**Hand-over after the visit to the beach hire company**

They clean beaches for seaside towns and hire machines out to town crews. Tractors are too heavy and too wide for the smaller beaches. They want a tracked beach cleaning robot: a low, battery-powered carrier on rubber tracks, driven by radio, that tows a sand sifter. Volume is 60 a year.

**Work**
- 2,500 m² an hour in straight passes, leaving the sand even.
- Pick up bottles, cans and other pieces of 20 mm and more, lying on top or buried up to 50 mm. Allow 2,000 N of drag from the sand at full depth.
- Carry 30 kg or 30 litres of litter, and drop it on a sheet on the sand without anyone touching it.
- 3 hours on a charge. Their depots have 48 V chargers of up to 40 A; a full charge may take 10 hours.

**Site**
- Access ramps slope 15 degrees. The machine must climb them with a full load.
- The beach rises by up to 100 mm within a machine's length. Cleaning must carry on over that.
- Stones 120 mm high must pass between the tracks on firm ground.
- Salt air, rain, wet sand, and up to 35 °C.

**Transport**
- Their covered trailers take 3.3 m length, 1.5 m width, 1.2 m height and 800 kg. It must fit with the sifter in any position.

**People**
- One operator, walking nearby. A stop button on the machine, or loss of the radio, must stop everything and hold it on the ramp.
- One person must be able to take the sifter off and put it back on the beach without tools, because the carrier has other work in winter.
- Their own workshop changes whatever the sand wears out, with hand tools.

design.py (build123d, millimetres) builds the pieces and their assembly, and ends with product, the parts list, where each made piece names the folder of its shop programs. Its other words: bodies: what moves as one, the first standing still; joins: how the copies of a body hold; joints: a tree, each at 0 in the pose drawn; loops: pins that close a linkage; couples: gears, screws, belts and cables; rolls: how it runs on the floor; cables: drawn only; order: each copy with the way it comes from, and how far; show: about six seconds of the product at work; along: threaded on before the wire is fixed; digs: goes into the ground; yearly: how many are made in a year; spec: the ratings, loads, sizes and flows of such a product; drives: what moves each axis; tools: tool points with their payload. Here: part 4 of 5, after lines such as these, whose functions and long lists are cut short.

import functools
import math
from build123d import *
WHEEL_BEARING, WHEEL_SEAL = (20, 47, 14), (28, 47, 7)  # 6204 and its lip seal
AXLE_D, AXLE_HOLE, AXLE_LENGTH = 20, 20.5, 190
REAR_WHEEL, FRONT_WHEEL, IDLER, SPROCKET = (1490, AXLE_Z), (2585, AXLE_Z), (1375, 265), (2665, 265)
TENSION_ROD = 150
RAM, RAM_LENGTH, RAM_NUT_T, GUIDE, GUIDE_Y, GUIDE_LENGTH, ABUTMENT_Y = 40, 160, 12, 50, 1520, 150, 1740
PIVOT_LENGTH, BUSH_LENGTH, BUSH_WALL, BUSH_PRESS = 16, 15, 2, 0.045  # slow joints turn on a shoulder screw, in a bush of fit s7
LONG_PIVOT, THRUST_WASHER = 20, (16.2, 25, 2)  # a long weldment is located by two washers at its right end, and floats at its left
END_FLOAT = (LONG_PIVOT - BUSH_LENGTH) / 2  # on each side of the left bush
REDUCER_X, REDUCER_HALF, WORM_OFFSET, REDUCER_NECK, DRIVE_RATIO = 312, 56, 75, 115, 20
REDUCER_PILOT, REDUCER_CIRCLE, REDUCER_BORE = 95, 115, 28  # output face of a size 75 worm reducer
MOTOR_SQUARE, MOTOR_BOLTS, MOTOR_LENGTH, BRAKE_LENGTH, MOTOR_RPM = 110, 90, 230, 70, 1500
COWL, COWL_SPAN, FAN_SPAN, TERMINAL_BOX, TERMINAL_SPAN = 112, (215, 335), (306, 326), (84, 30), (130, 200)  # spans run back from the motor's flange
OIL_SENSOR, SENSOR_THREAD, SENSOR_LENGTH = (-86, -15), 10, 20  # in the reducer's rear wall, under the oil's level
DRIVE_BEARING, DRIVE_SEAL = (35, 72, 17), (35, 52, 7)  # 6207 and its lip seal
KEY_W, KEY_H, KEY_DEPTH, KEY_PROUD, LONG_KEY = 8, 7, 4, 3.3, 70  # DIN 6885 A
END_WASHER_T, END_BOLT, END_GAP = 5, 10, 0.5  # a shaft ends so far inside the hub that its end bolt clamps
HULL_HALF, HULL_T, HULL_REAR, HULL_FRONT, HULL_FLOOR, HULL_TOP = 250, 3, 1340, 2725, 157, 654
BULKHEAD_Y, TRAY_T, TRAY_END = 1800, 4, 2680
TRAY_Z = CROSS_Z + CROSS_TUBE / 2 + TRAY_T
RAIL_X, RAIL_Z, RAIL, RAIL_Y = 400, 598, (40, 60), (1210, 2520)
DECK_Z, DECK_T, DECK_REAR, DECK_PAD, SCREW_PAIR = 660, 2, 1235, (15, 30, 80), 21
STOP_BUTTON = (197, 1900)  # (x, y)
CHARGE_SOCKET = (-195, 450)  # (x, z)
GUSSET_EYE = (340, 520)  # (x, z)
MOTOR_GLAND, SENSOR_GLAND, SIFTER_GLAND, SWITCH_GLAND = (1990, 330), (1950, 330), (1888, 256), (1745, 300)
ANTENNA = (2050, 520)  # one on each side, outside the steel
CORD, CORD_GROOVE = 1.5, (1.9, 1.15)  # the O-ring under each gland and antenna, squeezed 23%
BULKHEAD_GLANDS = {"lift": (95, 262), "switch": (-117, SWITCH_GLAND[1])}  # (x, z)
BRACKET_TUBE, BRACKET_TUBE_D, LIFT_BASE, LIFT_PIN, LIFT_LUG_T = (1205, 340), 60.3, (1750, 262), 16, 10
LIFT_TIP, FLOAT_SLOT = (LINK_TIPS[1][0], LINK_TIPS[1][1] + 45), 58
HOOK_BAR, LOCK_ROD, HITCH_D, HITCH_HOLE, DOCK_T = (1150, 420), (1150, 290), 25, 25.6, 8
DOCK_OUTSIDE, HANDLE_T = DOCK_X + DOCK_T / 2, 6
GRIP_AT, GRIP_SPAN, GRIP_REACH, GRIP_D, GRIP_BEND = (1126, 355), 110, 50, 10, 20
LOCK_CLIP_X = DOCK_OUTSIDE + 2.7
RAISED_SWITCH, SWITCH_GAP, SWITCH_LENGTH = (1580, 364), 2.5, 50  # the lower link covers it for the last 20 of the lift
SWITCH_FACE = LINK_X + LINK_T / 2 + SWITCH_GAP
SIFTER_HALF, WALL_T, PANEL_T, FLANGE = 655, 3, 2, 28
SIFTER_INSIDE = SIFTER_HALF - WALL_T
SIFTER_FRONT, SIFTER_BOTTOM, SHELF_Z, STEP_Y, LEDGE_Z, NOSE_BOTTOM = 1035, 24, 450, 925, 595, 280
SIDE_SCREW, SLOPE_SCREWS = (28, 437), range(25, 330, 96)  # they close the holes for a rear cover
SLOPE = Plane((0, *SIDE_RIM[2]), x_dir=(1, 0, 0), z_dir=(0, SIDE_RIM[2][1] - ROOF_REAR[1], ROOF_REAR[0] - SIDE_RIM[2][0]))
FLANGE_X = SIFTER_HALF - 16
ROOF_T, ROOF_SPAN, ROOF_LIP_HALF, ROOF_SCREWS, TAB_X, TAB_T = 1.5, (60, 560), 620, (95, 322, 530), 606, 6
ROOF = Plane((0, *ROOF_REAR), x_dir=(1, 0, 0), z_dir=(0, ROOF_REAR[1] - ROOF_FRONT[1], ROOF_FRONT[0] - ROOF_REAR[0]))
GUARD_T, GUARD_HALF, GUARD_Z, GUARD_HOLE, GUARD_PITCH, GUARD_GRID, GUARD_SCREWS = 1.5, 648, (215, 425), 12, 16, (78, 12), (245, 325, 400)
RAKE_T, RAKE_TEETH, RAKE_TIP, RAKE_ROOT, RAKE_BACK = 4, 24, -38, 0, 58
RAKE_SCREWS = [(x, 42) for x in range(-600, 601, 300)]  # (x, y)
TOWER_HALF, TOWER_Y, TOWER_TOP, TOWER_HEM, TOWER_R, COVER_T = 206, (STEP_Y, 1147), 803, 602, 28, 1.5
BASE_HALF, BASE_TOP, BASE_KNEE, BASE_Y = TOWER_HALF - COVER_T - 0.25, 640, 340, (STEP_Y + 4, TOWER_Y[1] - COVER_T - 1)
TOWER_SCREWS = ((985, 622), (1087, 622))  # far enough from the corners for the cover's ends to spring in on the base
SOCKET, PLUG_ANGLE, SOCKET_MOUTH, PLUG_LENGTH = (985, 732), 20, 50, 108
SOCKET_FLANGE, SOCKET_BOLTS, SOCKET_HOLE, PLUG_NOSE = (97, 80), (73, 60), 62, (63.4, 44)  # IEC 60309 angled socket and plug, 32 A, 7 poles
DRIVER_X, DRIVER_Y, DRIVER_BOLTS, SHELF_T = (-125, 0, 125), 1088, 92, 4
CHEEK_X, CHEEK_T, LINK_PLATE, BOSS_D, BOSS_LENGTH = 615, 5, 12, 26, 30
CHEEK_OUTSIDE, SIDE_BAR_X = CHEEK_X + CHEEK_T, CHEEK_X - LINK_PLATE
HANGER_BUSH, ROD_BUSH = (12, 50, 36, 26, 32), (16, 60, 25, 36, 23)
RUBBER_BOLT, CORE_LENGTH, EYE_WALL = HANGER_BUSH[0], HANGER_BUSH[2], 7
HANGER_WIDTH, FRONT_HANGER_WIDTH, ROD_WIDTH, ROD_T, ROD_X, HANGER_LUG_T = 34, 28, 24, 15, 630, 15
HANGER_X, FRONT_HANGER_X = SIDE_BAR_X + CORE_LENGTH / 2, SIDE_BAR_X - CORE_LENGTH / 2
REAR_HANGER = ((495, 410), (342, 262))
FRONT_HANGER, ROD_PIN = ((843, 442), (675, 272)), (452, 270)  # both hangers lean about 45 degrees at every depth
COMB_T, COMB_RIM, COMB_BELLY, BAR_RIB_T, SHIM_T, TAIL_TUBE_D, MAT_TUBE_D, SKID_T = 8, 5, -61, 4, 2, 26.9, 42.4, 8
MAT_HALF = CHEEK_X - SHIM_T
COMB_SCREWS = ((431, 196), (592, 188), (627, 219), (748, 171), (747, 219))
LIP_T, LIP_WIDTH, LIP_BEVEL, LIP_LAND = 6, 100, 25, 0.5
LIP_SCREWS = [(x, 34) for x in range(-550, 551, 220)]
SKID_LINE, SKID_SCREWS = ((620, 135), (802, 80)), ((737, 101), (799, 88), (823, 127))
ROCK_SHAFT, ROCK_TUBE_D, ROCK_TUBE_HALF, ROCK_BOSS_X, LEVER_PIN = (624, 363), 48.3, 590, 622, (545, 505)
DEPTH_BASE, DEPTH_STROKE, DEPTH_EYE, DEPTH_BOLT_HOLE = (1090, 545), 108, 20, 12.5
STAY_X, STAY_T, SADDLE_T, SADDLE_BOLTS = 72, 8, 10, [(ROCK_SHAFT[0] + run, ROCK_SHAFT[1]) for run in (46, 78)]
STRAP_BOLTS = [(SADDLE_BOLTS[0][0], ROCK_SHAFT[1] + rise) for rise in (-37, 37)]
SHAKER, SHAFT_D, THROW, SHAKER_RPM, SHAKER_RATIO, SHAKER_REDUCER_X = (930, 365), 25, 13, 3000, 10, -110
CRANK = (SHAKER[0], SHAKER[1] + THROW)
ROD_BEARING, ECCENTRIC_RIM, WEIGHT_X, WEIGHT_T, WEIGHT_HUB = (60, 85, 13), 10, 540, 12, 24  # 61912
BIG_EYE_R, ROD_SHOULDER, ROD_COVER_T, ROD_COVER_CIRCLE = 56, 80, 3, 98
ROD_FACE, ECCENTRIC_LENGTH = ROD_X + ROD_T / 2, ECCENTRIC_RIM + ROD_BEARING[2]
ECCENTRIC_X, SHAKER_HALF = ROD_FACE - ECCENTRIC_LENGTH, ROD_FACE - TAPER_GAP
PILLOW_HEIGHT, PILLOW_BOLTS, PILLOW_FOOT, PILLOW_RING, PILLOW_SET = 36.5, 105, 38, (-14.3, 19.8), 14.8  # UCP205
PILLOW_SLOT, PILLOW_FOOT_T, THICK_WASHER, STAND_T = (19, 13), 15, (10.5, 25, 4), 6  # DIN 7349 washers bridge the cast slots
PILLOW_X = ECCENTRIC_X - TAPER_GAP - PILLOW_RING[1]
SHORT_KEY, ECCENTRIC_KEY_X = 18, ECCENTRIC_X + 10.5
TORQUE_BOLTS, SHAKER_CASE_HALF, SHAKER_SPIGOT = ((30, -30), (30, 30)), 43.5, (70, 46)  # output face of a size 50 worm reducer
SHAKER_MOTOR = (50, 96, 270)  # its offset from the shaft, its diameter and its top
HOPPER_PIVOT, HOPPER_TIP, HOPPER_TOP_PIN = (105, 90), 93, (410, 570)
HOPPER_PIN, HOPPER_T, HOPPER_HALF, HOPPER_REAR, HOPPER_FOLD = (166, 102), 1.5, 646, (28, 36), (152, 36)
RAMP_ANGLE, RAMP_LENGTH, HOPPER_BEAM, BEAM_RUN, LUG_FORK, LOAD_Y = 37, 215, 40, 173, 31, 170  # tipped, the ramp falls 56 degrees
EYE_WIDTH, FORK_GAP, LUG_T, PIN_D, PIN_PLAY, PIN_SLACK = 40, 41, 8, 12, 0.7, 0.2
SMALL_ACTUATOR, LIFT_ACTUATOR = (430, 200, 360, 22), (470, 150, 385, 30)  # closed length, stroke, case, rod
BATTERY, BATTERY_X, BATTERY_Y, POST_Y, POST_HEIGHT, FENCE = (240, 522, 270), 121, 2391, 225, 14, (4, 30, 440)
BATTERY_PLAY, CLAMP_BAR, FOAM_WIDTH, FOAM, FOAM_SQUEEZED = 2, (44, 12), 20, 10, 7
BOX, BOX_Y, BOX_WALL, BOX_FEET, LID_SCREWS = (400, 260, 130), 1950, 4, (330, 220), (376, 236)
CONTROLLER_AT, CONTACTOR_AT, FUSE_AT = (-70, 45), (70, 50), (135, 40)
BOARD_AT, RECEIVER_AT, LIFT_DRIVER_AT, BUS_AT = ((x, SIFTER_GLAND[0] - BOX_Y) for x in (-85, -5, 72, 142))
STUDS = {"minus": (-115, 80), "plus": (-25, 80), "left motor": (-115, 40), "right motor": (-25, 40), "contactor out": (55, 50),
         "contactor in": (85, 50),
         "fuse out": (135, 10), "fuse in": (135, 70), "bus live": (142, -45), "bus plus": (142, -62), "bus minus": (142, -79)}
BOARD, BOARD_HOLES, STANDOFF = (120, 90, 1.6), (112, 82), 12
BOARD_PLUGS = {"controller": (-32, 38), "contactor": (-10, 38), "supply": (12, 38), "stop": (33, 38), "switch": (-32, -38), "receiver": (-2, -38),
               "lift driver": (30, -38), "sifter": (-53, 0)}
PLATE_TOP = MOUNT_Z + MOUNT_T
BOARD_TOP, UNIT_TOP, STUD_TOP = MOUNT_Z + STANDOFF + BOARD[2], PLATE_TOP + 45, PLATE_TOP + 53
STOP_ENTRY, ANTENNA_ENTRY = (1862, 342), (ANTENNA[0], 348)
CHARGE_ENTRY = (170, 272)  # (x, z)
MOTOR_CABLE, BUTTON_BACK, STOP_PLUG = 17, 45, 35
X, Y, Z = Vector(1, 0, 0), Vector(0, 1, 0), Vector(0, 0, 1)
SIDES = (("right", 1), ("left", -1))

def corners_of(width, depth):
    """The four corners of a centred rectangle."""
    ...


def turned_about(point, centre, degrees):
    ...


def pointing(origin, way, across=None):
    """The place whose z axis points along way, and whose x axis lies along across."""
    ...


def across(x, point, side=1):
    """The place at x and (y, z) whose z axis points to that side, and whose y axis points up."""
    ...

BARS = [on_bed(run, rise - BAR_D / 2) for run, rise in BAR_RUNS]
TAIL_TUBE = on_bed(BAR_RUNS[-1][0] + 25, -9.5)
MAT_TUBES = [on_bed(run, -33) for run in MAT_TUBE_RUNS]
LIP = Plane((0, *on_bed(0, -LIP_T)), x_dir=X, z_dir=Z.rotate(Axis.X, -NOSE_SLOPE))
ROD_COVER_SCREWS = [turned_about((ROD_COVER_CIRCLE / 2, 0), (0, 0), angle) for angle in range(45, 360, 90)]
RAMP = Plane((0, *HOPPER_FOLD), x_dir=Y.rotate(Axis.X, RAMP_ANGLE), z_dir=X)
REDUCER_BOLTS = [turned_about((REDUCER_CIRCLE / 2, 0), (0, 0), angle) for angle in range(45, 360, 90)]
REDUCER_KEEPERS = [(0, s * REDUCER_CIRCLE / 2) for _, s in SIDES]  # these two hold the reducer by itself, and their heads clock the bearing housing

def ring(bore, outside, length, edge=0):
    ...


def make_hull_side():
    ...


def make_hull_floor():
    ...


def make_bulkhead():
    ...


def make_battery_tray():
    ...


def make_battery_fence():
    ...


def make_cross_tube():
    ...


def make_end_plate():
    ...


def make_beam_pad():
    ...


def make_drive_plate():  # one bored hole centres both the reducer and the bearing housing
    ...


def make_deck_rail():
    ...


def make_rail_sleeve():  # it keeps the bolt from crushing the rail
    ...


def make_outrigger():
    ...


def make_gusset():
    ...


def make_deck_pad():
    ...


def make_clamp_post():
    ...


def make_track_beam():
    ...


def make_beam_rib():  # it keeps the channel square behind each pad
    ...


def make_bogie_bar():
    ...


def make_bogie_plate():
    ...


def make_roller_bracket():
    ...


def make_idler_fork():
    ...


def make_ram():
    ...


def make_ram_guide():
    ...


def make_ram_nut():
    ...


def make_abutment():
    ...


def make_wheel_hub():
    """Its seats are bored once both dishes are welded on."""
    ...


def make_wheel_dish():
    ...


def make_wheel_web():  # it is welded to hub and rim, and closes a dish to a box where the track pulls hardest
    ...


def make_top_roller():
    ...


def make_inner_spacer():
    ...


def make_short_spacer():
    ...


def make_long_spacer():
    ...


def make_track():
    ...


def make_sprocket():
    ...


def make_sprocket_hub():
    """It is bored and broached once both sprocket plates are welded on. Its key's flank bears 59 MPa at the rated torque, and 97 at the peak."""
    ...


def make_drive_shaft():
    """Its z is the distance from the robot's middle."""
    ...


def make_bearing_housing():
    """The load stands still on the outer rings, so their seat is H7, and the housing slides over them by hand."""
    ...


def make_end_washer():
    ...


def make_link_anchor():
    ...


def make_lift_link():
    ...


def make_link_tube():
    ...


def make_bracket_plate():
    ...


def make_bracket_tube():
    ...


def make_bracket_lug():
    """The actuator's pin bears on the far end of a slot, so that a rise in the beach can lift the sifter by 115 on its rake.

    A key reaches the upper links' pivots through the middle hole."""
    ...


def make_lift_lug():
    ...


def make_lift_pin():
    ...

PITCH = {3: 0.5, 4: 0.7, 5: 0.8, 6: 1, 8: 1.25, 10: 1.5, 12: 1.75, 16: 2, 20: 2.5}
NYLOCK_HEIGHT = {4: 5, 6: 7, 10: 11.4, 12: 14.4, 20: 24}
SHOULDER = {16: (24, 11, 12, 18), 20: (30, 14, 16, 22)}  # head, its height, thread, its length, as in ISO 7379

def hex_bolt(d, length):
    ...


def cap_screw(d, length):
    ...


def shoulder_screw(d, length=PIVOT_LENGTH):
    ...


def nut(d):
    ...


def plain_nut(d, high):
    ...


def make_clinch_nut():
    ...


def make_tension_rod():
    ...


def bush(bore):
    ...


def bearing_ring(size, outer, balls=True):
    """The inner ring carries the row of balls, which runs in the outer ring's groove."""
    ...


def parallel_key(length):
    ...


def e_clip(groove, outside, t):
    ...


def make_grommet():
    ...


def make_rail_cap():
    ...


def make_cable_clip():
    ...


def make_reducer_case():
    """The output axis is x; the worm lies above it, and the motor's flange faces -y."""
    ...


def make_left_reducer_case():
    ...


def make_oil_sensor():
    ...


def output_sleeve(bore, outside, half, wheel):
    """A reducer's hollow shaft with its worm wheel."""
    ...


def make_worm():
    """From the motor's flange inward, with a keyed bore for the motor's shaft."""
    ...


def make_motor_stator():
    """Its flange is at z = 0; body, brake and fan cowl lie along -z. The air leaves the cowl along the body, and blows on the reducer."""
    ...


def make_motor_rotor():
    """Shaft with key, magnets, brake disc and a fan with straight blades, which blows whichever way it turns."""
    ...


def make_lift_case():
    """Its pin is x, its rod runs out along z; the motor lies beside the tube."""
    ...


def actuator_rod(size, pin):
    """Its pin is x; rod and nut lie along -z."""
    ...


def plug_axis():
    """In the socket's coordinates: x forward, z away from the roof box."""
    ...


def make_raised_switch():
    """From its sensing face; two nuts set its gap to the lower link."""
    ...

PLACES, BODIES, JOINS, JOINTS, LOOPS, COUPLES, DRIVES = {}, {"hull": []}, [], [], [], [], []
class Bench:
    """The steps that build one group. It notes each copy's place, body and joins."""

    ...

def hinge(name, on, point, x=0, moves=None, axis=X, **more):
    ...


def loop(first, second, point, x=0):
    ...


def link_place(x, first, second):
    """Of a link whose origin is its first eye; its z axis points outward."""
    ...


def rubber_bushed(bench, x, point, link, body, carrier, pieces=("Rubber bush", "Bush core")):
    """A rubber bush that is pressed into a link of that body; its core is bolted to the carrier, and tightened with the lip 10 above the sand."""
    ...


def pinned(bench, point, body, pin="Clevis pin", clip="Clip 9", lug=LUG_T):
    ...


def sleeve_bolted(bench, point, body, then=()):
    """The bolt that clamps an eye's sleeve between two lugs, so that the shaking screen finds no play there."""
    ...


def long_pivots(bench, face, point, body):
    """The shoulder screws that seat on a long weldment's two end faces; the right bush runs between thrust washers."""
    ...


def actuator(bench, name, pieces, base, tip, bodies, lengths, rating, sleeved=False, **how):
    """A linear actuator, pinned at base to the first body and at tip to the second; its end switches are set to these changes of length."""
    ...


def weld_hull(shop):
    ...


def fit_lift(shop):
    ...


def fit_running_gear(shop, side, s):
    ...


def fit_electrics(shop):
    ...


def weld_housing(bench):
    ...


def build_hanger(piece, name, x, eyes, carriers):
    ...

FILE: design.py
def fit_depth(bench):
    actuator(bench, "depth", ("Depth actuator", "Depth rod"), DEPTH_BASE, LEVER_PIN, ("sifter", "rock shaft"), (0, -DEPTH_STROKE),
             dict(newtons=6800, speed=7, turn=1), sleeved=True, path=[[0, -110, 0], [0, 0, -600]])
    sleeve_bolted(bench, DEPTH_BASE, "sifter", then=[[0, -120, 0], [0, 0, 200]])
    shaft = Bench("rock shaft")
    tube = shaft.put("Rock tube", across(0, ROCK_SHAFT))
    levers = [shaft.put("Depth lever", Pos(X * s * (FORK_GAP + LUG_T) / 2), X * s, 600, weld=[tube]) for _, s in SIDES]
    along = Vector(0, *LEVER_PIN) - Vector(0, *ROCK_SHAFT)
    shaft.put("Lever web", pointing((0, *ROCK_SHAFT), X.cross(along)), X.cross(along).normalized(), 50, weld=levers)
    for _, s in SIDES:
        plug = shaft.put("Rock plug", across(s * ROCK_TUBE_HALF, ROCK_SHAFT, s), X * s, 30, weld=[tube])
        shaft.put("Depth arm", Pos(X * s * (SIDE_BAR_X + LINK_PLATE / 2)), X * s, 30, weld=[plug])
    hinge("rock shaft", "sifter", ROCK_SHAFT)
    for side, s in SIDES:
        name = f"{side} front hanger"
        shaft.fit(name, build_hanger("Front hanger", name, s * FRONT_HANGER_X, FRONT_HANGER, ("rock shaft", "screen")), -X * s, 20)
        shaft.screws("Bolt M12x50", [(s * (SIDE_BAR_X - CORE_LENGTH), *FRONT_HANGER[0])], -X * s, 55)
        loop(name, "screen", FRONT_HANGER[1], s * FRONT_HANGER_X)
    bench.fit("rock shaft", shaft, -Z, 520)
    long_pivots(bench, ROCK_BOSS_X - END_FLOAT, ROCK_SHAFT, "rock shaft")
    for _, s in SIDES:
        beside = Pos(X * (STAY_X + s * (STAY_T + SADDLE_T) / 2))
        bench.put("Rock saddle", beside, path=[[0, 25, 0], [0, 0, -400]])
        bench.put("Rock strap", beside, path=[[0, -90, 0], [0, 0, -420]])
    half = STAY_T / 2 + SADDLE_T
    bench.screws("Bolt M10x45", [(STAY_X + half, *at) for at in SADDLE_BOLTS + STRAP_BOLTS], X, 50)
    bench.screws("Nut M10", [(STAY_X - half, *at) for at in SADDLE_BOLTS + STRAP_BOLTS], -X, 20)
    sleeve_bolted(bench, LEVER_PIN, "rock shaft")


def build_shaker():
    crank, line = Bench("shaker shaft"), across(0, SHAKER)

    def key(x, length):
        crank.put(f"Key 8x7x{length}", line * pointing((0, SHAFT_D / 2 - KEY_DEPTH, x), Y, Z), Z, 15)

    crank.put("Shaker shaft", line)
    key(SHAKER_REDUCER_X, LONG_KEY)
    motor = crank.unit([("Shaker gearmotor", Pos(SHAKER_REDUCER_X, *SHAKER), "sifter"),
                        ("Shaker sleeve", across(SHAKER_REDUCER_X, SHAKER), "shaker shaft")], -X, 590)
    hinge("shaker", "sifter", SHAKER, moves="shaker shaft")
    DRIVES.append({"joint": "shaker", "by": motor, "rated": 30, "peak": 72, "speed": 6 * SHAKER_RPM / SHAKER_RATIO})
    for side, s in SIDES:
        out, name = X * s, f"{side} shaker rod"
        key(s * WEIGHT_X, SHORT_KEY)
        crank.put("Counterweight", across(s * WEIGHT_X, SHAKER, s), out, 115)
        crank.screws("Set screw", [(s * WEIGHT_X, SHAKER[0], SHAKER[1] + SHAFT_D / 2 - KEY_DEPTH + KEY_H + 5)], Z)
        crank.unit([("Pillow block", Pos(s * PILLOW_X, *SHAKER), "sifter"),
                    ("Pillow insert", across(s * PILLOW_X, SHAKER, s), "shaker shaft")], out, 80)
        crank.screws("Set screw", [(s * (PILLOW_X + PILLOW_SET), SHAKER[0], SHAKER[1] + SHAFT_D / 2 + 5)], Z)
        key(s * ECCENTRIC_KEY_X, SHORT_KEY)
        eccentric = crank.put("Eccentric", across(s * ECCENTRIC_X, CRANK, s), out, 30)
        link, seat = Bench(name), across(s * (ECCENTRIC_X + ECCENTRIC_RIM), CRANK, s)
        rod = link.put("Shaker rod", link_place(s * ROD_X, CRANK, ROD_PIN))
        outer, inner = link.unit([("Rod bearing outer", seat, name), ("Rod bearing inner", seat, "shaker shaft")], out, 25)
        JOINS.extend([[outer, rod, "press"], [inner, eccentric, "press"]])
        face = link_place(s * ROD_FACE, CRANK, ROD_PIN)
        link.put("Rod cover", face, out, 20)
        link.screws("Button screw M5x12", [(face * Pos(*at, ROD_COVER_T)).position for at in ROD_COVER_SCREWS], out)
        rubber_bushed(link, s * (CHEEK_X + ROD_BUSH[2] / 2), ROD_PIN, rod, name, "screen", ("Rod bush", "Rod bush core"))
        crank.fit(name, link, out, 30)
        crank.screws("End washer", [(s * ROD_FACE, *SHAKER)], out)
        crank.screws("Bolt M10x25", [(s * (ROD_FACE + END_WASHER_T), *SHAKER)], out)
        hinge(name, "shaker shaft", CRANK, s * ROD_X)
        loop(name, "screen", ROD_PIN, s * ROD_X)
    return crank


def build_mat():
    """The screen's wearing part, which is bolted in from below. Its frame is welded and coated before the bars are threaded in."""
    mat = Bench("screen")
    plates = [mat.put("Comb", Pos())]
    tubes = mat.put("Mat tube", [across(0, at) for at in MAT_TUBES], X, 630, weld=plates)
    for _, s in SIDES:
        plates.append(mat.put("Bar rib", Pos(X * s * MAT_HALF / 2), X * s, 320, weld=tubes))
        plates.append(mat.put("Comb", Pos(X * s * (MAT_HALF - COMB_T / 2)), X * s, 20, weld=tubes))
    bars = mat.put("Screen bar", [across(0, at) for at in BARS], X, 2 * MAT_HALF + 10)
    JOINS.extend([bar, plate, "glue"] for bar in bars for plate in plates)
    return mat

def fit_screen(bench):
    """The screen goes in together with its shaker. The rods' bolts are drawn inward, so that their bushes can be changed in place."""
    frame = Bench("screen")
    carrier = frame.put("Lip carrier", LIP.location)
    rib = frame.put("Lip rib", LIP.location, -LIP.z_dir, 20, weld=[carrier])
    cheeks = [frame.put(f"{side.title()} cheek", Pos(X * s * CHEEK_X), X * s, 20, weld=[carrier, rib]) for side, s in SIDES]
    tail = frame.put("Tail tube", across(0, TAIL_TUBE), -Y, 50, weld=cheeks)
    for (_, s), plate in zip(SIDES, cheeks):
        bar = frame.put("Side bar", Pos(X * s * (SIDE_BAR_X + LINK_PLATE / 2)), -X * s, 20, weld=[plate])
        frame.put("Hanger lug", Pos(X * s * (SIDE_BAR_X - HANGER_LUG_T / 2)), -X * s, 20, weld=[bar, tail])
    frame.fit("screen mat", build_mat(), -LIP.z_dir, 250)
    frame.put("Mat shim", [Pos(X * s * (MAT_HALF + SHIM_T / 2)) for _, s in SIDES], -LIP.z_dir, 250)
    frame.put("Digging lip", LIP.location, LIP.z_dir, 30)
    frame.screws("Lip screw", [LIP.from_local_coords((*at, LIP_T)) for at in LIP_SCREWS], LIP.z_dir)
    frame.fit("shaker", build_shaker(), Z, 150)
    for side, s in SIDES:
        out, name = X * s, f"{side} rear hanger"
        frame.put("Skid", Pos(out * (CHEEK_X - SKID_T / 2)), -Z, 100)
        frame.screws("Button screw M8x16", [(s * CHEEK_OUTSIDE, *at) for at in (*COMB_SCREWS, *SKID_SCREWS)], out)
        frame.screws("Bolt M16x60", [(s * (SIDE_BAR_X - HANGER_LUG_T), *ROD_PIN)], -out, 65)
        frame.screws("Thin nut M16", [(s * (CHEEK_X + ROD_BUSH[2]), *ROD_PIN)], out)
        frame.fit(name, build_hanger("Rear hanger", name, s * HANGER_X, REAR_HANGER, ("sifter", "screen")), out, 45)
        frame.screws("Bolt M12x50", [(s * (SIDE_BAR_X + CORE_LENGTH), *REAR_HANGER[1])], out, 55)
    hinge("screen", "right rear hanger", REAR_HANGER[1], HANGER_X)
    loop("left rear hanger", "screen", REAR_HANGER[1], -HANGER_X)
    bench.fit("screen", frame, path=[[0, -30, 0], [0, -28, -10], [0, 0, -630]])
    foot, heights = SHAKER[0] + PILLOW_HEIGHT, [SHAKER[1] + k * PILLOW_BOLTS / 2 for k in (-1, 1)]
    for _, s in SIDES:
        inward = [[-100 * s, 0, 0], [0, -200, 0]]
        for z, onward in zip(heights, ([[0, 0, -80], [-100 * s, 0, 0], [0, 300, 0]], inward)):
            for piece, above in (("Thick washer", 0), ("Bolt M10x40", THICK_WASHER[2])):
                bench.put(piece, pointing((s * PILLOW_X, foot - PILLOW_FOOT_T - above, z), -Y), path=[[0, -45, 0], *onward])
        bench.put("Nut M10", [pointing((s * PILLOW_X, foot + STAND_T, z), Y) for z in heights], path=[[0, 18, 0], *inward, [0, -70, 0]])
        bench.screws("Bolt M12x50", [(s * (SIDE_BAR_X - CORE_LENGTH), *FRONT_HANGER[1])], -X * s, 55, "screen")
        bench.screws("Bolt M12x50", [(s * SIDE_BAR_X, *REAR_HANGER[0])], -X * s, 55, then=[0, -200, 300])
    bench.screws("Bolt M8x16", [(SHAKER_REDUCER_X - SHAKER_CASE_HALF - 6, SHAKER[0] + u, SHAKER[1] + v) for u, v in TORQUE_BOLTS], -X)


def fit_hopper(bench):
    tray = Bench("hopper floor")
    floor = tray.put("Hopper floor", Pos())
    beam = tray.put("Hopper beam", RAMP.location * Pos(BEAM_RUN, -HOPPER_BEAM / 2), -RAMP.y_dir, 50, weld=[floor])
    tray.put("Hopper lug", [Pos(X * s * (FORK_GAP + LUG_T) / 2) for _, s in SIDES], RAMP.y_dir, 40, weld=[beam, floor])
    for _, s in SIDES:
        end = tray.put("Hopper end", Pos(X * s * (HOPPER_HALF + WALL_T / 2)), X * s, 20, weld=[floor, beam])
        tray.put("Pivot boss", across(s * (SIFTER_INSIDE - END_FLOAT), HOPPER_PIVOT, -s), -X * s, 30, weld=[end])
    hinge("hopper pivot", "sifter", HOPPER_PIVOT, moves="hopper floor")
    bench.fit("hopper floor", tray, path=[[0, 35, -5], [0, 0, -180]])
    long_pivots(bench, SIFTER_INSIDE - END_FLOAT, HOPPER_PIVOT, "hopper floor")
    stroke = math.dist(HOPPER_TOP_PIN, turned_about(HOPPER_PIN, HOPPER_PIVOT, -HOPPER_TIP)) - math.dist(HOPPER_TOP_PIN, HOPPER_PIN)
    actuator(bench, "hopper", ("Actuator", "Actuator rod"), HOPPER_TOP_PIN, HOPPER_PIN, ("sifter", "hopper floor"), (0, stroke),
             dict(newtons=2500, speed=10, turn=-1), path=[[0, -60, 25], [0, 0, 520]])
    JOINTS[-1]["after"] = {"lift": next(joint["range"][1] for joint in JOINTS if joint["name"] == "lift")}
    pinned(bench, HOPPER_TOP_PIN, "sifter")
    pinned(bench, HOPPER_PIN, "hopper floor")


def socket_place(s):
    return pointing((s * TOWER_HALF, *SOCKET), X * s, Y)


def plug_place(s):
    """At the socket's mouth; z points along the plug, y up."""
    mouth = Plane(socket_place(s) * plug_axis().offset(SOCKET_MOUTH).location)
    return pointing(mouth.origin, mouth.z_dir, Z.cross(mouth.z_dir))


def build_sifter():
    bench = Bench("sifter")
    weld_housing(bench)
    bench.put("Guard", Plane.XZ.offset(-WALL_T - GUARD_T).location, path=[[0, 110, 0], [0, 0, -420]])
    bolts = [(s * FLANGE_X, z) for _, s in SIDES for z in GUARD_SCREWS]
    bench.screws("Button screw M6x12", [(x, 0, z) for x, z in bolts], -Y)
    bench.screws("Nut M6", [(x, WALL_T + GUARD_T, z) for x, z in bolts], Y)
    blanks = [([SLOPE.from_local_coords((s * FLANGE_X, run)) for _, s in SIDES for run in SLOPE_SCREWS], SLOPE.z_dir)]
    for points, way in blanks + [([Vector(s * SIFTER_HALF, *SIDE_SCREW)], X * s) for _, s in SIDES]:
        bench.screws("Button screw M6x12", points, way)
        bench.screws("Nut M6", [point - way * WALL_T for point in points], -way, 60)
    for fit in (fit_depth, fit_screen, fit_hopper):
        fit(bench)
    bench.put("Rake", Pos(0, 0, SIFTER_BOTTOM - PANEL_T), -Z, 20)
    bench.screws("Button screw M6x12", [(*at, SIFTER_BOTTOM - PANEL_T - RAKE_T) for at in RAKE_SCREWS], -Z)
    bench.put("Motor driver", [Pos(x, DRIVER_Y, BASE_TOP) for x in DRIVER_X], Z, 40)
    bench.screws("Cap screw M4x8", [(x + k * DRIVER_BOLTS / 2, DRIVER_Y, BASE_TOP + 3) for x in DRIVER_X for k in (-1, 1)], Z, 40)
    bench.put("Roof", ROOF.location, ROOF.z_dir, 50)
    bench.screws("Bolt M6x12", [ROOF.from_local_coords((s * FLANGE_X, run, ROOF_T)) for _, s in SIDES for run in ROOF_SCREWS], ROOF.z_dir)
    bench.screws("Bolt M6x12", [ROOF.from_local_coords((s * TAB_X, ROOF_SPAN[0] - 2 * ROOF_T, -17)) for _, s in SIDES], -ROOF.y_dir)
    cover = Bench("sifter")
    wrap = cover.put("Tower cover", Pos())
    for _, s in SIDES:
        cover.put("Tower end", Pos(X * s * (TOWER_HALF - COVER_T / 2)), X * s, 20, weld=[wrap])
    for _, s in SIDES:
        cover.put("Socket", socket_place(s), X * s, 20)
        holes = [(SOCKET[0] + u, SOCKET[1] + v) for u, v in corners_of(*SOCKET_BOLTS)]
        for y, z in holes:
            cover.screws("Cap screw M4x12", [(s * (TOWER_HALF + 4), y, z)], X * s, 13, then=[0, 0, z - SOCKET[1]])
        cover.screws("Nut M4", [(s * (TOWER_HALF - COVER_T), *at) for at in holes], -X * s, 15)
    bench.fit("roof box", cover, Z, 90)
    for _, s in SIDES:
        bench.screws("Button screw M6x10", [(s * TOWER_HALF, *at) for at in TOWER_SCREWS], X * s)
    return bench


def build_robot():
    shop = Bench("hull")
    weld_hull(shop)
    fit_lift(shop)
    for side, s in SIDES:
        fit_running_gear(shop, side, s)
    fit_electrics(shop)
    shop.fit("sifter", build_sifter(), path=[[0, 0, 200], [0, -250, 0]])
    lock = Bench("sifter")
    rod = lock.put("Lock rod", across(0, LOCK_ROD))
    handle = lock.put("Lock handle", Pos(X * DOCK_OUTSIDE), X, 30, weld=[rod])
    lock.put("Lock grip", across(DOCK_OUTSIDE + HANDLE_T, GRIP_AT), X, 30, weld=[handle])
    shop.fit("lock rod", lock, X, 560)
    JOINS.append([shop.put("R-clip", across(-LOCK_CLIP_X, LOCK_ROD), Z, 45, "sifter"), rod, "clamp"])
    for _, s in SIDES:
        collar, _ = shop.unit([("Plug collar", plug_place(s), "sifter"), ("Plug grip", plug_place(s), "sifter")], Plane(plug_place(s)).z_dir, 50)
        JOINS.append([collar, f"Socket-{1 + (s < 0)}", "press"])  # its pins grip, and the socket's lid latches it
    return shop.steps


ORDER = build_robot()

# ---------------------------------------------------------------- the pieces' materials and finishes
WHITE, BLACK, RED, BROWN, ZINC = "#ecece8 paint", "#1d1d1f paint", "#c41e2a paint", "#5b4834 paint", "zinc steel"
MADE = {
    (BLACK, "mild steel S235"): "Hull floor, Hull side, Bulkhead, Cross tube, Battery tray, Battery fence, Lift lug, Deck beam, Beam tab, "
                                "Link anchor, Drive plate, End plate, Outrigger, Deck rail, Rail sleeve, Gusset, Deck pad, Clamp post, "
                                "Battery clamp, Link tube, Lift link, Bracket tube, Bracket plate, Track beam, Beam rib, Bogie bar, "
                                "Beam pad, Roller bracket, Ram guide, Abutment, Idler fork, Ram, Ram nut, Bogie plate, Wheel hub, Top roller, "
                                "Wheel web, Bearing housing, Counterweight",
    (WHITE, "mild steel S235"): "Deck, Front wall, Upper tube, Hopper hanger, Right side plate, Left side plate, Rear panel, Dock plate, "
                                "Dock guide, Dock rib, Hook bar, Tower base, Tower floor, Depth lug, Driver shelf, Bearing stand, Torque plate, "
                                "Pivot boss, Doubler, Roof tab, Rock boss, Hopper boss, Guard, Rock tube, Depth lever, Lever web, Rock plug, "
                                "Depth arm, Front hanger, Rear hanger, Rock stay, Side bar, Hanger lug, Right cheek, Left cheek, Tail tube, "
                                "Hopper floor, Hopper beam, Hopper lug, Hopper end, Rake, Roof, Tower cover, Tower end, Shaker rod, Stand web",
    (WHITE, "structural steel S355"): "Lip carrier, Lip rib",
    (BLACK, "structural steel S355"): "Sprocket hub",
    (BROWN, "mild steel S235"): "Comb, Bar rib, Mat tube, Mat shim",
    (BROWN, "spring steel"): "Screen bar",
    (BROWN, "wear steel 450 HB"): "Digging lip, Skid",
    (BLACK, "wear steel 450 HB"): "Sprocket, Bracket lug",
    (ZINC, "mild steel S235"): "Inner spacer, End washer, Rod cover, Lock rod, Lock handle, Lock grip",
    (ZINC, "steel C45"): "Drive shaft, Shaker shaft, Eccentric, Lift pin, Clevis pin",
    ("stainless steel", "stainless steel 304"): "Short spacer, Long spacer, Eye sleeve",  # seals and bushes run on them
    ("aluminium", "aluminium 5052-H32"): "Mounting plate",
    ("white plastic", "acetal (POM)"): "Rock saddle, Rock strap",
    ("green plastic", "FR4"): "Control board",
}
PIECES = {name: {"folder": name.lower().replace(" ", "_"), "material": material, "finish": finish} for (finish, material), names in MADE.items()
          for name in names.split(", ")}
PIECES |= {f"{colour} dish": {"folder": "wheel_dish", "material": "steel DC01", "finish": finish}
           for colour, finish in (("Red", RED), ("Black", BLACK))}


def bought(name, finish=None, material=None, grams=None, threads=(), **more):
    given = {"bought": name, "finish": finish, "material": material, "grams": grams, "threads": list(threads), **more}
    return {key: value for key, value in given.items() if value}


def thread(male, d, start, end, pitch=None):
    return {"male": male, "d": d, "pitch": pitch or PITCH[d], "from": list(start), "to": list(end)}


def pivot(d, length=PIVOT_LENGTH):
    _, _, size, reach = SHOULDER[d]
    return bought(f"shoulder screw {d}x{length}, M{size}, with locking patch", ZINC, "alloy steel 42CrMo4",
                  threads=[thread(True, size, (0, 0, -length), (0, 0, -length - reach))])


def reducer(s):
    output = [thread(False, 8, (s * REDUCER_HALF, *at), (s * (REDUCER_HALF - 18), *at)) for at in REDUCER_BOLTS + REDUCER_KEEPERS]
    motor = [thread(False, 8, (x, -REDUCER_NECK, WORM_OFFSET + z), (x, 12 - REDUCER_NECK, WORM_OFFSET + z))
             for x, z in corners_of(MOTOR_BOLTS, MOTOR_BOLTS)]
    sensor = thread(False, 8, (0, *OIL_SENSOR), (0, OIL_SENSOR[0] + SENSOR_THREAD + 3, OIL_SENSOR[1]))
    return bought(WORM_REDUCER, "#8d9db0 paint", "aluminium A380", 5500, [*output, *motor, sensor])


WORM_REDUCER = f"worm reducer NMRV075, {DRIVE_RATIO}:1, bore 28, with synthetic oil"
DRIVE_MOTOR = f"fan-cooled brushless motor 48 V 1600 W {MOTOR_RPM} rpm with Hall sensors and a spring brake that has a hand release"
GEARMOTOR = f"geared motor 48 V 1100 W, {SHAKER_RATIO}:1, {SHAKER_RPM // SHAKER_RATIO} rpm, size 50 hollow shaft"
PILLOW = "pillow block ball bearing UCP205"
ACTUATOR, DEPTH_ACTUATOR, BIG_ACTUATOR = (
    f"linear actuator 48 V {rating}, self-locking, with adjustable end switches, position signal and hand crank socket, IP66"
    for rating in ("2500 N 10 mm/s, stroke 200", f"6800 N 7 mm/s, holds 18000 N, stroke 200, preloaded nut, sealed bushed eyes {DEPTH_EYE}",
                   "10000 N 7 mm/s, stroke 150"))
RUBBER_BUSH, ROD_RUBBER_BUSH = (f"rubber-metal bush {bolt}x{outside}x{length}, bonded and precompressed, 8 kN radial, 30 degrees each way"
                                for bolt, outside, length, *_ in (HANGER_BUSH, ROD_BUSH))
PLUG = "industrial plug IEC 60309 7-pole 32 A, keyed for 48 V, IP54"
ENCLOSURE = "die-cast aluminium enclosure IP66 400x260x136 with membrane entries"
PIECES["Ram nut"]["threads"] = [thread(False, 16, (0, 0, 0), (0, 0, RAM_NUT_T))]
# Nuts have a nylon insert or a jam nut; thin nuts, and screws in tapped holes and clinch nuts, go on with medium thread locker
PIECES |= {f"Bolt M{d}x{length}": bought(f"ISO4017 M{d}x{length}")
           for d, length in ((6, 12), (8, 16), (10, 20), (10, 25), (10, 40), (10, 45), (10, 60), (12, 50), (12, 80), (16, 60))}
PIECES |= {f"Cap screw M{d}x{length}": bought(f"ISO4762 M{d}x{length}")
           for d, length in ((3, 6), (4, 8), (4, 12), (4, 16), (6, 20), (8, 25), (8, 35), (8, 45))}
PIECES |= {f"Button screw M{d}x{length}": bought(f"ISO7380 M{d}x{length}", ZINC) for d, length in ((5, 12), (6, 10), (6, 12), (8, 12), (8, 16))}
PIECES |= {f"Nut M{d}": bought(f"ISO10511 M{d}") for d in NYLOCK_HEIGHT}
PIECES |= {f"Key 8x7x{length}": bought(f"parallel key DIN 6885 A 8x7x{length}", "steel", "steel C45") for length in (SHORT_KEY, LONG_KEY)}
PIECES |= {f"Gland M{d}": bought(f"cable gland M{d}x1.5", "black plastic", "PA6", threads=[thread(True, d, (0, 0, 0), (0, 0, -10), 1.5)])
           for d in (12, 25, 32)}
PIECES |= {f"O-ring {d}": bought(f"ORING {d}x{CORD}") for d in (12, 25, 32)}
PIECES |= {f"Gland nut M{d}": bought(f"gland nut M{d}x1.5", "black plastic", "PA6", threads=[thread(False, d, (0, 0, 0), (0, 0, 5), 1.5)])
           for d in (12, 25, 32)}
PIECES |= {f"{name} bearing {part}": bought(kind, "steel", "bearing steel 100Cr6") for part in ("inner", "outer")
           for name, kind in (("Drive", "ball bearing 6207-2RS"), ("Rod", "ball bearing 61912-2RS C3"))}
PIECES |= {f"Bush {d}": bought(f"dry-running bronze bush with PTFE lining {d}x{d + 2 * BUSH_WALL}x{BUSH_LENGTH}", "bronze", "phosphor bronze")
           for d in SHOULDER}  # without oil, which would hold sand
PIECES |= {f"Pivot {d}": pivot(d) for d in SHOULDER} | {f"Pivot 16x{LONG_PIVOT}": pivot(16, LONG_PIVOT)}
PIECES |= {
    "Wheel bearing inner": bought("BEARING 6204"),
    "Wheel bearing outer": bought("BEARING 6204"),
    "Wheel seal": bought("lip seal 28x47x7", "black rubber", "rubber NBR"),
    "Drive seal": bought("lip seal 35x52x7", "black rubber", "rubber NBR"),
    "Deck seal": bought("edge seal: sprung clip profile with EPDM sponge bulb, for 3 mm sheet, 2850 long", "black rubber", "foam"),
    "Battery pad": bought(f"self-adhesive EPDM sponge strip {FOAM_WIDTH}x{FOAM}", "black rubber", "foam"),
    "Axle": bought("hexagon bolt DIN 931 M20x190 8.8", ZINC, "bolt steel 23MnB4",
                   threads=[thread(True, AXLE_D, (0, 0, 52 - AXLE_LENGTH), (0, 0, -AXLE_LENGTH))]),
    "Washer M20": bought("ISO7089 M20"),
    "Tension rod": bought(f"ROD M16x{TENSION_ROD}", "stainless steel", "stainless steel 304"),
    "Jam nut": bought("ISO4032 M16"),
    "Thin nut": bought("ISO4035 M12x1"),
    "Clinch nut": bought("CLINCH M6"),
    "Lip screw": bought("ISO10642 M8x16"),
    "Thin nut M16": bought("ISO4035 M16"),
    "Thick washer": bought("thick washer DIN 7349 10.5x25x4", ZINC, "steel C45"),
    "Thrust washer": bought("dry-running bronze thrust washer with PTFE lining 16x25x2", "bronze", "phosphor bronze"),
    "Set screw": bought("ISO4026 M5x5"),
    "Clip 9": bought("DIN6799 9"),
    "Clip 12": bought("DIN6799 12"),
    "R-clip": bought("spring cotter clip DIN 11024 4 mm", ZINC, "spring steel", flexible=True),
    "Standoff": bought(f"STANDOFF M3x{STANDOFF}"),
    "Rubber bush": bought(RUBBER_BUSH, "blackened steel", "mild steel S235", 100),
    "Bush core": bought(RUBBER_BUSH, ZINC, "mild steel S235", 118),
    "Rod bush": bought(ROD_RUBBER_BUSH, "blackened steel", "mild steel S235", 90),
    "Rod bush core": bought(ROD_RUBBER_BUSH, ZINC, "mild steel S235", 160),
    "Rail cap": bought(f"ribbed tube insert {RAIL[0]}x{RAIL[1]}", "black plastic", "LDPE"),
    "Grommet": bought("grommet 26 x 44 x 4", "black rubber", "rubber EPDM"),
    "Cable clip": bought("rubber-lined P-clip 24", ZINC, "mild steel S235"),
    "Track": bought("rubber track 230x78x42 with steel cords and drive lugs", "#2a2a2a rubber", "rubber NR", 24000),
    "Right reducer": reducer(1),
    "Left reducer": reducer(-1),
    "Reducer sleeve": bought(WORM_REDUCER, "bronze", "phosphor bronze", 2700),
    "Worm": bought(WORM_REDUCER, "steel", "case-hardening steel 16MnCr5", 800),
    "Drive motor": bought(DRIVE_MOTOR, "#aab8cc paint", "aluminium 6063-T6", 7300),
    "Motor rotor": bought(DRIVE_MOTOR, "steel", "steel C45", 2600),
    "Oil sensor": bought("screw-in thermistor M8, 10k, to 150 C, IP67", "nickel", "brass C360", 20,
                         [thread(True, 8, (0, 0, 0), (0, 0, -SENSOR_THREAD))]),
    "Shaker gearmotor": bought(GEARMOTOR, "#7c8078 paint", "aluminium A380", 8000,
                               [thread(False, 8, (-SHAKER_CASE_HALF, *at), (14 - SHAKER_CASE_HALF, *at)) for at in TORQUE_BOLTS]),
    "Shaker sleeve": bought(GEARMOTOR, "steel", "steel C45", 900),
    "Pillow block": bought(PILLOW, "#3c4650 paint", "cast iron", 650),
    "Pillow insert": bought(PILLOW, "steel", "bearing steel 100Cr6", 150, [thread(False, 5, (0, 17, PILLOW_SET), (0, SHAFT_D / 2, PILLOW_SET))]),
    "Actuator": bought(ACTUATOR, "#232426 plastic", "aluminium 6063-T6", 3200),
    "Actuator rod": bought(ACTUATOR, "stainless steel", "stainless steel 304", 700),
    "Depth actuator": bought(DEPTH_ACTUATOR, "#232426 plastic", "aluminium 6063-T6", 4400),
    "Depth rod": bought(DEPTH_ACTUATOR, "stainless steel", "stainless steel 304", 900),
    "Lift actuator": bought(BIG_ACTUATOR, "#232426 paint", "aluminium 6063-T6", 7000),
    "Lift rod": bought(BIG_ACTUATOR, "stainless steel", "stainless steel 304", 1600),
    "Battery": bought("LiFePO4 battery 25.6 V 280 Ah, 250 A, IP65, with protection board and thermistor", "#55585c plastic", "ABS", 49000),
    "Control box": bought(ENCLOSURE, "light grey paint", "aluminium A380", 4200,
                          [thread(False, 4, (*at, BOX[2]), (*at, BOX[2] - 14)) for at in corners_of(*LID_SCREWS)]),
    "Control lid": bought(ENCLOSURE + ", lid", "light grey paint", "aluminium A380", 1500),
    "Drive controller": bought("two-channel brushless controller 48 V 2 x 80 A with current limit, thermistor inputs and brake outputs",
                               "black paint", "aluminium 6063-T6", 1200),
    "Contactor": bought("contactor 48 V 250 A", "black plastic", "PBT-GF30", 450),
    "Fuse holder": bought("fuse holder with ANL fuse 200 A", "black plastic", "PBT-GF30", 120),
    "Bus block": bought("distribution block 48 V: switched side fused 40 A and 15 A, live side 50 A and 2 A, with minus bar", "black plastic",
                        "PBT-GF30", 150),
    "Motor driver": bought("reversing motor driver 48 V 60 A with servo pulse input and current limit, potted, IP67", "black paint",
                           "aluminium 6063-T6", 220),
    "Receiver": bought("radio receiver 2.4 GHz, 8 channels, 5 V, two antenna sockets, with a run contact that opens on stop or loss of signal",
                       "black plastic", "ABS", 30),
    "Antenna": bought("puck antenna 2.4 GHz, IP67, M12 stud", "black plastic", "ABS", 40, [thread(True, 12, (0, 0, 0), (0, 0, -14), 1)]),
    "Stop button": bought("emergency stop switch 22 mm, twist release, 48 V 2 A, IP66 with its panel gasket and an M12 socket", "black plastic",
                          "PA6", 60, [thread(True, 22, (0, 0, 0), (0, 0, -BUTTON_BACK), 1.5),
                                      thread(False, 12, (0, 0, -BUTTON_BACK), (0, 0, 12 - BUTTON_BACK), 1)]),
    "Stop plug": bought("keyed cable plug M12, IP67", "black plastic", "PA6", 15, [thread(True, 12, (0, 0, 0), (0, 0, -9), 1)]),
    "Button nut": bought("panel nut M22x1.5", "black plastic", "PA6", threads=[thread(False, 22, (0, 0, 0), (0, 0, 5), 1.5)]),
    "Charge socket": bought("charge socket 48 V 50 A with cap and flange gasket, IP67", "black plastic", "PA6", 60),
    "Raised switch": bought("inductive switch M12x1, 10 to 65 V, range 4", "nickel", "brass C360", 40,
                            [thread(True, 12, (0, 0, 0), (0, 0, SWITCH_LENGTH), 1)]),
    "Socket": bought("angled industrial panel socket IEC 60309 7-pole 32 A, keyed for 48 V, IP54", "#e4e6e4 plastic", "PA6", 280),
    "Plug collar": bought(PLUG, "#c8202c plastic", "PA6", 170),
    "Plug grip": bought(PLUG, "#e4e6e4 plastic", "PA6", 100),
}
DIGGERS = ("Digging lip", "Lip carrier", "Lip rib", "Right cheek", "Left cheek", "Skid", "Comb", "Bar rib", "Mat shim", "Mat tube", "Screen bar")


def copies(piece, shape):
    return [place * shape for place in PLACES[piece]]


# ---------------------------------------------------------------- cables
def on(body, *points):
    return [(body, Vector(point)) for point in points]


def in_box(*points):
    return on("hull", *[(x, BOX_Y + y, z) for x, y, z in points])


def cable(d, *runs, finish="black rubber"):
    """A cable that runs straight from corner to corner, and bends round each at 3.3 diameters."""
    corners = [corner for run in runs for corner in run]
    ways = [(b - a).normalized() for (_, a), (_, b) in zip(corners, corners[1:])]
    through = [(*corners[0], ways[0])]
    for (body, point), before, after in zip(corners[1:], ways, ways[1:]):
        half = math.radians(before.get_angle(after)) / 2
        reach, rise = 3.3 * d * math.tan(half), 3.3 * d * (1 / math.cos(half) - 1)
        through += [(body, point - before * reach, before), (body, point + (after - before).normalized() * rise, before + after),
                    (body, point + after * reach, after)]
    through.append((*corners[-1], ways[-1]))
    return {"d": d, "finish": finish, "through": [[body, [round(v, 2) for v in point], [round(v, 4) for v in way.normalized()]]
                                                  for body, point, way in through]}


def battery_cables():
    top, lug, red = TRAY_Z + BATTERY[2] + POST_HEIGHT, STUD_TOP + 6, "red rubber"
    rear, front, riser = BATTERY_Y - POST_Y, BATTERY_Y + POST_Y, BOX_Y + BOX[1] / 2 + 38
    cables = [cable(12, on("hull", (-BATTERY_X, front, top + 6), (-90, front, top + 6), (-40, front, top + 24), (40, front, top + 24),
                           (90, front, top + 6), (BATTERY_X, front, top + 6)))]
    for s, stud, finish in ((1, STUDS["fuse in"], red), (-1, STUDS["minus"], "black rubber")):
        post = s * BATTERY_X
        cables.append(cable(12, on("hull", (post, rear, top + 6.5), (post, riser, top + 6.5), (stud[0], riser, lug)), in_box((*stud, lug)),
                            finish=finish))
    (x, z), (entry, low), high = CHARGE_SOCKET, CHARGE_ENTRY, top + 40
    lead = [(x, HULL_FRONT - 24, z), (x, HULL_FRONT - 65, z), (x, HULL_FRONT - 65, high), (x, 2300, high), (entry, 2230, high),
            (entry, riser, high), (entry, riser, low)]
    cables.append(cable(12, on("hull", *lead), in_box((entry, 10, low), (BUS_AT[0] + 10, BUS_AT[1] + 30, low))))
    for first, second in (("fuse out", "contactor in"), ("contactor out", "plus")):
        cables.append(cable(12, in_box((*STUDS[first], lug), (*STUDS[second], lug)), finish=red))
    z, (x, y) = STUD_TOP + 4, STUDS["minus"]
    for first, second in (("fuse out", "bus live"), ("contactor out", "bus plus")):
        cables.append(cable(8, in_box((*STUDS[first], z), (*STUDS[second], z)), finish=red))
    cables.append(cable(8, in_box((x, y, z), (CONTROLLER_AT[0], y, z), (CONTROLLER_AT[0], -20, z), (*STUDS["bus minus"], z))))
    return cables


def motor_cables(side, s):
    (x, y), low, high = STUDS[f"{side} motor"], STUD_TOP + MOTOR_CABLE / 2, MOTOR_GLAND[1]
    front, rear = (SPROCKET[0] - REDUCER_NECK - run for run in TERMINAL_SPAN)
    level = SPROCKET[1] + WORM_OFFSET - (MOTOR_SQUARE + TERMINAL_BOX[1]) / 2

    def under_cowl(at):
        return on("hull", (s * at, rear - 270, high), (s * at, rear - 180, level), (s * at, rear, level))

    power = cable(MOTOR_CABLE, in_box((x, y, low), (x + 18 * s, y, low), (x + 66 * s, y, high), (s * 329, y, high)), under_cowl(329))
    y = SENSOR_GLAND[0] - BOX_Y
    sensors = cable(6, in_box((x, y, UNIT_TOP), (x, y, high), (s * 346, y, high)), under_cowl(346))
    y, z = SPROCKET[0] + OIL_SENSOR[0] - SENSOR_LENGTH, SPROCKET[1] + OIL_SENSOR[1]
    oil = cable(4, on("hull", *[(s * REDUCER_X, *at) for at in ((y, z), (y - 30, z), (front + 30, level), (front, level))]))
    return [power, sensors, oil]


def antenna_cable(s):
    (y, z), x = ANTENNA_ENTRY, RECEIVER_AT[0] + 10 * s
    outside = [(s * (HULL_HALF - 14), *ANTENNA), (s * 215, *ANTENNA), (s * 215, y, z), (x, y, z)]
    return cable(3, on("hull", *outside), in_box((x, RECEIVER_AT[1] - 18, z), (x, RECEIVER_AT[1] - 18, PLATE_TOP + 18)))


def hitch_cable(s, start):
    """From the control box through the gusset and the clip to the plug; its loop gives the lift its slack."""
    (y, z), mouth = SIFTER_GLAND, Plane(plug_place(s))
    end, bend = (mouth.from_local_coords((0, 0, PLUG_LENGTH + run)) for run in (0, 68))
    clip_x, clip_z, (x, eye_z) = s * (RAIL_X - RAIL[0] / 2 - 14), RAIL_Z - 60, GUSSET_EYE
    hull = [(start, y, z), (s * x, y, z), (s * x, 1620, eye_z), (s * x, 1480, eye_z), (clip_x, 1420, clip_z), (clip_x, 1295, clip_z),
            (s * 350, 1330, 330), (bend.X, 1180, 330)]
    return cable(20, on("hull", *hull), on("sifter", bend, end))

def board_cables():
    def plug(name):
        return BOARD_AT[0] + BOARD_PLUGS[name][0], BOARD_AT[1] + BOARD_PLUGS[name][1]

    def rising(name, height):
        return in_box((*plug(name), BOARD_TOP), (*plug(name), height))

    hops = (("controller", (CONTROLLER_AT[0] - 20, 5), UNIT_TOP, 312), ("contactor", (CONTACTOR_AT[0] + 20, CONTACTOR_AT[1] - 22), UNIT_TOP, 318),
            ("supply", (BUS_AT[0] - 11, BUS_AT[1] - 26), UNIT_TOP, 324),
            ("receiver", RECEIVER_AT, PLATE_TOP + 18, 285), ("lift driver", (LIFT_DRIVER_AT[0], LIFT_DRIVER_AT[1] - 24), PLATE_TOP + 36, 308))
    cables = [cable(4, rising(name, height), in_box((*at, height), (*at, top)), finish="grey rubber") for name, at, top, height in hops]
    (y, z), (x, button_y) = STOP_ENTRY, STOP_BUTTON
    slack = [(224, y, 400), (-180, y, 400), (-180, 2030, 400), (x, 2030, 400), (x, button_y, 460)]  # the deck lifts 800 before it must be unplugged
    cables.append(cable(6, rising("stop", z), on("hull", (100, y, z), (224, y, z), *slack, (x, button_y, DECK_Z - BUTTON_BACK - STOP_PLUG))))
    (x, z), (y, _) = BULKHEAD_GLANDS["switch"], SWITCH_GLAND
    outside = [(x, y, z), (-305, y, z), (-305, *RAISED_SWITCH), (-SWITCH_FACE - SWITCH_LENGTH, *RAISED_SWITCH)]
    return [*cables, cable(4, rising("switch", z), on("hull", *outside))]


def on_actuator(name, base, tip, *points):
    """Points (x, run along the rod, offset square to it) on an actuator's case."""
    way = (Vector(0, *tip) - Vector(0, *base)).normalized()
    return on(f"{name} case", *[Vector(x, *base) + way * run + way.cross(X) * offset for x, run, offset in points])


def actuator_cables():
    (x, z), y = BULKHEAD_GLANDS["lift"], LIFT_DRIVER_AT[1]
    cables = [cable(8, in_box((BUS_AT[0] - 15, y, z), (LIFT_DRIVER_AT[0] + 38, y, z))),
              cable(6, in_box((x, y - 35, z)), on("hull", (x, BULKHEAD_Y - 35, z)), on_actuator("lift", LIFT_BASE, LIFT_TIP, (x, 25, 0), (x, 45, 0)))]
    face, z, top = DRIVER_Y - 35, BASE_TOP + 18, BASE_TOP + 36
    # Power comes from the right socket and signals from the left. Each lead loops round the far end, so that the cover lifts off and lies beside.
    for s, d, link in ((1, 12, 8), (-1, 8, 6)):
        y, level = SOCKET[0] + 8 * s, SOCKET[1] + 10 * s
        turns = [(s * TOWER_HALF, y, level), (-s * 185, y, level), (-s * 185, DRIVER_Y + 20, level), (-s * 100, DRIVER_Y + 20, level)]
        cables.append(cable(d, on("sifter", *turns, (-s * 100, DRIVER_Y + 20, top))))
        cables += [cable(link, on("sifter", (a + 38, DRIVER_Y + 22 * s, z), (b - 38, DRIVER_Y + 22 * s, z))) for a, b in zip(DRIVER_X, DRIVER_X[1:])]
    (offset, _, height), shaker, hopper = SHAKER_MOTOR, SHAKER_REDUCER_X, DRIVER_X[2]
    y = SHAKER[0] + offset
    cables.append(cable(12, on("sifter", (shaker, face, z + 8), (shaker, y + 20, z + 8), (shaker, y - 15, SHAKER[1] + height))))
    cables.append(cable(8, on("sifter", (15, face, z), (15, 1000, z)), on_actuator("depth", DEPTH_BASE, LEVER_PIN, (15, 90, 24))))
    under_roof = [(hopper, face, z), (hopper, 1000, z), (hopper, 1000, 580), (60, 820, 580), (60, 600, 622), (60, 468, 622)]
    loop_beside = on_actuator("hopper", HOPPER_TOP_PIN, HOPPER_PIN, (60, 150, -34), (60, 326, -16), (14, 326, 44), (14, 290, 44))
    return [*cables, cable(10, on("sifter", *under_roof), loop_beside)]


# Supply rails
#   48 V battery: two 25.6 V 280 Ah packs in series, 14.3 kWh, 250 A, by 12 mm cables (50 mm2) through the 200 A fuse to the contactor.
#     Tracks and shaker together take 95 A at their ratings, and 173 A at their peaks, to which the controller and the driver limit them.
#   48 V live, by an 8 mm cable from that fuse to the bus block: the charge socket, fused 50 A (12 mm, 2 x 6 mm2, for 90 C);
#     the control board, fused 2 A (4 mm).
#   48 V switched, behind the contactor: drive controller (12 mm cables); bus block (8 mm, 16 mm2), fused 40 A to the sifter and 15 A to the lift.
#     The board charges this rail through a PTC resistor, by a third core to the contactor, which it closes only once the rail has risen.
#     That path lies behind both stop relays, and the board gives up after 3 s.
#   5 V, 0.5 A: the board's regulator (9 to 72 V in, behind a clamp), for itself, the actuators' position signals and the receiver,
#     whose two antennas stand outside the hull (3 mm coaxial cables).
# Loads
#   Left and right drive motors, 35 A, peak 57: the controller's two channels, 17 mm cables (3 x 10 mm2). Their fans sit on their shafts.
#     Their Hall sensors and brakes (0.5 A): its inputs and brake outputs, 6 mm cables. These also bring it the reducers' oil sensors,
#     whose 4 mm leads end in the motors' terminal boxes.
#   Lift actuator, 6 A, with its end switches: the driver in the control box, 6 mm cable.
#   Shaker motor, 25 A, peak 59: a driver in the roof box, 12 mm cable (2 x 6 mm2). Depth and hopper actuators, 5 and 3 A: the other two, 8 and 10 mm.
#     Both hitch cables are 7 x 2.5 mm2, 20 mm. The right one brings their power on three cores a pole. The left one runs from the board's screw
#     terminal: three commands and the positions of depth and hopper, each behind a resistor and a clamp; 5 V behind a PTC fuse; ground.
#   Position signals of the three actuators: board inputs. The lift comes down only while the hopper is shut, and a depth can be set again.
#   Raised switch, which frees the hopper: a board input, 4 mm cable.
#   Stop button, also the main switch: 6 mm cable with a plug, in the board's supply.
#   Radio stop: behind the button, two relays in series feed the contactor's coil, the precharge and the controller's enable. The receiver's
#     own run contact holds one, past the processor; a monostable holds the other, for 0.1 s after each pulse from the processor.
#     The board reads the relays and the rail back before each start. The button or either relay cuts all drives, and the brakes close.
CABLES = [*battery_cables(), *(lead for side in SIDES for lead in motor_cables(*side)), *board_cables(), *actuator_cables(),
          hitch_cable(1, BUS_AT[0] + 15), hitch_cable(-1, BOARD_AT[0] + BOARD_PLUGS["sifter"][0]), antenna_cable(1), antenna_cable(-1)]

if __name__ == "__main__":
    assembly = Compound(children=[
        *copies("Hull floor", make_hull_floor()),  # Hull floor
        *copies("Hull side", make_hull_side()),  # Hull side
        *copies("Bulkhead", make_bulkhead()),  # Bulkhead
        *copies("Cross tube", make_cross_tube()),  # Cross tube
        *copies("Battery tray", make_battery_tray()),  # Battery tray
        *copies("Clinch nut", make_clinch_nut()),  # Clinch nut
        *copies("Battery fence", make_battery_fence()),  # Battery fence
        *copies("Clamp post", make_clamp_post()),  # Clamp post
        *copies("Lift lug", make_lift_lug()),  # Lift lug
        *copies("Link anchor", make_link_anchor()),  # Link anchor
        *copies("Drive plate", make_drive_plate()),  # Drive plate
        *copies("End plate", make_end_plate()),  # End plate
        *copies("Outrigger", make_outrigger()),  # Outrigger
        *copies("Deck rail", make_deck_rail()),  # Deck rail
        *copies("Rail sleeve", make_rail_sleeve()),  # Rail sleeve
        *copies("Gusset", make_gusset()),  # Gusset
        *copies("Deck pad", make_deck_pad()),  # Deck pad
        *copies("Link tube", make_link_tube()),  # Link tube
        *copies("Lift link", make_lift_link()),  # Lift link
        *copies("Bush 20", bush(20)),  # Bush 20
        *copies("Bracket tube", make_bracket_tube()),  # Bracket tube
        *copies("Bracket lug", make_bracket_lug()),  # Bracket lug
        *copies("Bracket plate", make_bracket_plate()),  # Bracket plate
        *copies("Raised switch", make_raised_switch()),  # Raised switch
        *copies("Thin nut", plain_nut(12, 6)),  # Thin nut
        *copies("Pivot 20", shoulder_screw(20)),  # Pivot 20
        *copies("Lift actuator", make_lift_case()),  # Lift actuator
        *copies("Lift rod", actuator_rod(LIFT_ACTUATOR, LIFT_PIN)),  # Lift rod
        *copies("Lift pin", make_lift_pin()),  # Lift pin
        *copies("Clip 12", e_clip(12, 23, 1.3)),  # Clip 12
        *copies("Track beam", make_track_beam()),  # Track beam
        *copies("Bogie bar", make_bogie_bar()),  # Bogie bar
        *copies("Beam rib", make_beam_rib()),  # Beam rib
        *copies("Beam pad", make_beam_pad()),  # Beam pad
        *copies("Roller bracket", make_roller_bracket()),  # Roller bracket
        *copies("Ram guide", make_ram_guide()),  # Ram guide
        *copies("Abutment", make_abutment()),  # Abutment
        *copies("Idler fork", make_idler_fork()),  # Idler fork
        *copies("Ram", make_ram()),  # Ram
        *copies("Ram nut", make_ram_nut()),  # Ram nut
        *copies("Tension rod", make_tension_rod()),  # Tension rod
        *copies("Jam nut", plain_nut(16, 14.8)),  # Jam nut
        *copies("Wheel hub", make_wheel_hub()),  # Wheel hub
        *copies("Black dish", make_wheel_dish()),  # Black dish
        *copies("Wheel web", make_wheel_web()),  # Wheel web
        *copies("Wheel bearing outer", bearing_ring(WHEEL_BEARING, outer=True, balls=False)),  # Wheel bearing outer
        *copies("Wheel bearing inner", bearing_ring(WHEEL_BEARING, outer=False, balls=False)),  # Wheel bearing inner
        *copies("Inner spacer", make_inner_spacer()),  # Inner spacer
        *copies("Wheel seal", ring(*WHEEL_SEAL, 0.5)),  # Wheel seal
        *copies("Short spacer", make_short_spacer()),  # Short spacer
        *copies("Axle", hex_bolt(AXLE_D, AXLE_LENGTH)),  # Axle
        *copies("Washer M20", ring(21, 37, 3)),  # Washer M20
        *copies("Nut M20", nut(20)),  # Nut M20
        *copies("Top roller", make_top_roller()),  # Top roller
        *copies("Bogie plate", make_bogie_plate()),  # Bogie plate
        *copies("Bush 16", bush(16)),  # Bush 16
        *copies("Red dish", make_wheel_dish()),  # Red dish
        *copies("Long spacer", make_long_spacer()),  # Long spacer
        *copies("Pivot 16", shoulder_screw(16)),  # Pivot 16
        *copies("Bolt M10x20", hex_bolt(10, 20)),  # Bolt M10x20
        *copies("Right reducer", make_reducer_case()),  # Right reducer
        *copies("Reducer sleeve", output_sleeve(REDUCER_BORE, 45, REDUCER_HALF, 131)),  # Reducer sleeve
        *copies("Worm", make_worm()),  # Worm
        *copies("Oil sensor", make_oil_sensor()),  # Oil sensor
        *copies("Drive motor", make_motor_stator()),  # Drive motor
        *copies("Motor rotor", make_motor_rotor()),  # Motor rotor
        *copies("Cap screw M8x25", cap_screw(8, 25)),  # Cap screw M8x25
        *copies("Cap screw M8x35", cap_screw(8, 35)),  # Cap screw M8x35
        *copies("Drive shaft", make_drive_shaft()),  # Drive shaft
        *copies("Drive bearing outer", bearing_ring(DRIVE_BEARING, outer=True)),  # Drive bearing outer
        *copies("Drive bearing inner", bearing_ring(DRIVE_BEARING, outer=False)),  # Drive bearing inner
        *copies("Bearing housing", make_bearing_housing()),  # Bearing housing
        *copies("Drive seal", ring(*DRIVE_SEAL, 0.5)),  # Drive seal
        *copies("Key 8x7x70", parallel_key(LONG_KEY)),  # Key 8x7x70
        *copies("Cap screw M8x45", cap_screw(8, 45)),  # Cap screw M8x45
        *copies("Sprocket hub", make_sprocket_hub()),  # Sprocket hub
        *copies("Sprocket", make_sprocket()),  # Sprocket
        *copies("End washer", make_end_washer()),  # End washer
        *copies("Bolt M10x25", hex_bolt(10, 25)),  # Bolt M10x25
        *copies("Track", make_track()),  # Track
        *copies("Grommet", make_grommet()),  # Grommet
        *copies("Rail cap", make_rail_cap()),  # Rail cap
        *copies("Cable clip", make_cable_clip()),  # Cable clip
        *copies("Bolt M10x60", hex_bolt(10, 60)),  # Bolt M10x60
        *copies("Nut M10", nut(10)),  # Nut M10
        *copies("Left reducer", make_left_reducer_case()),  # Left reducer
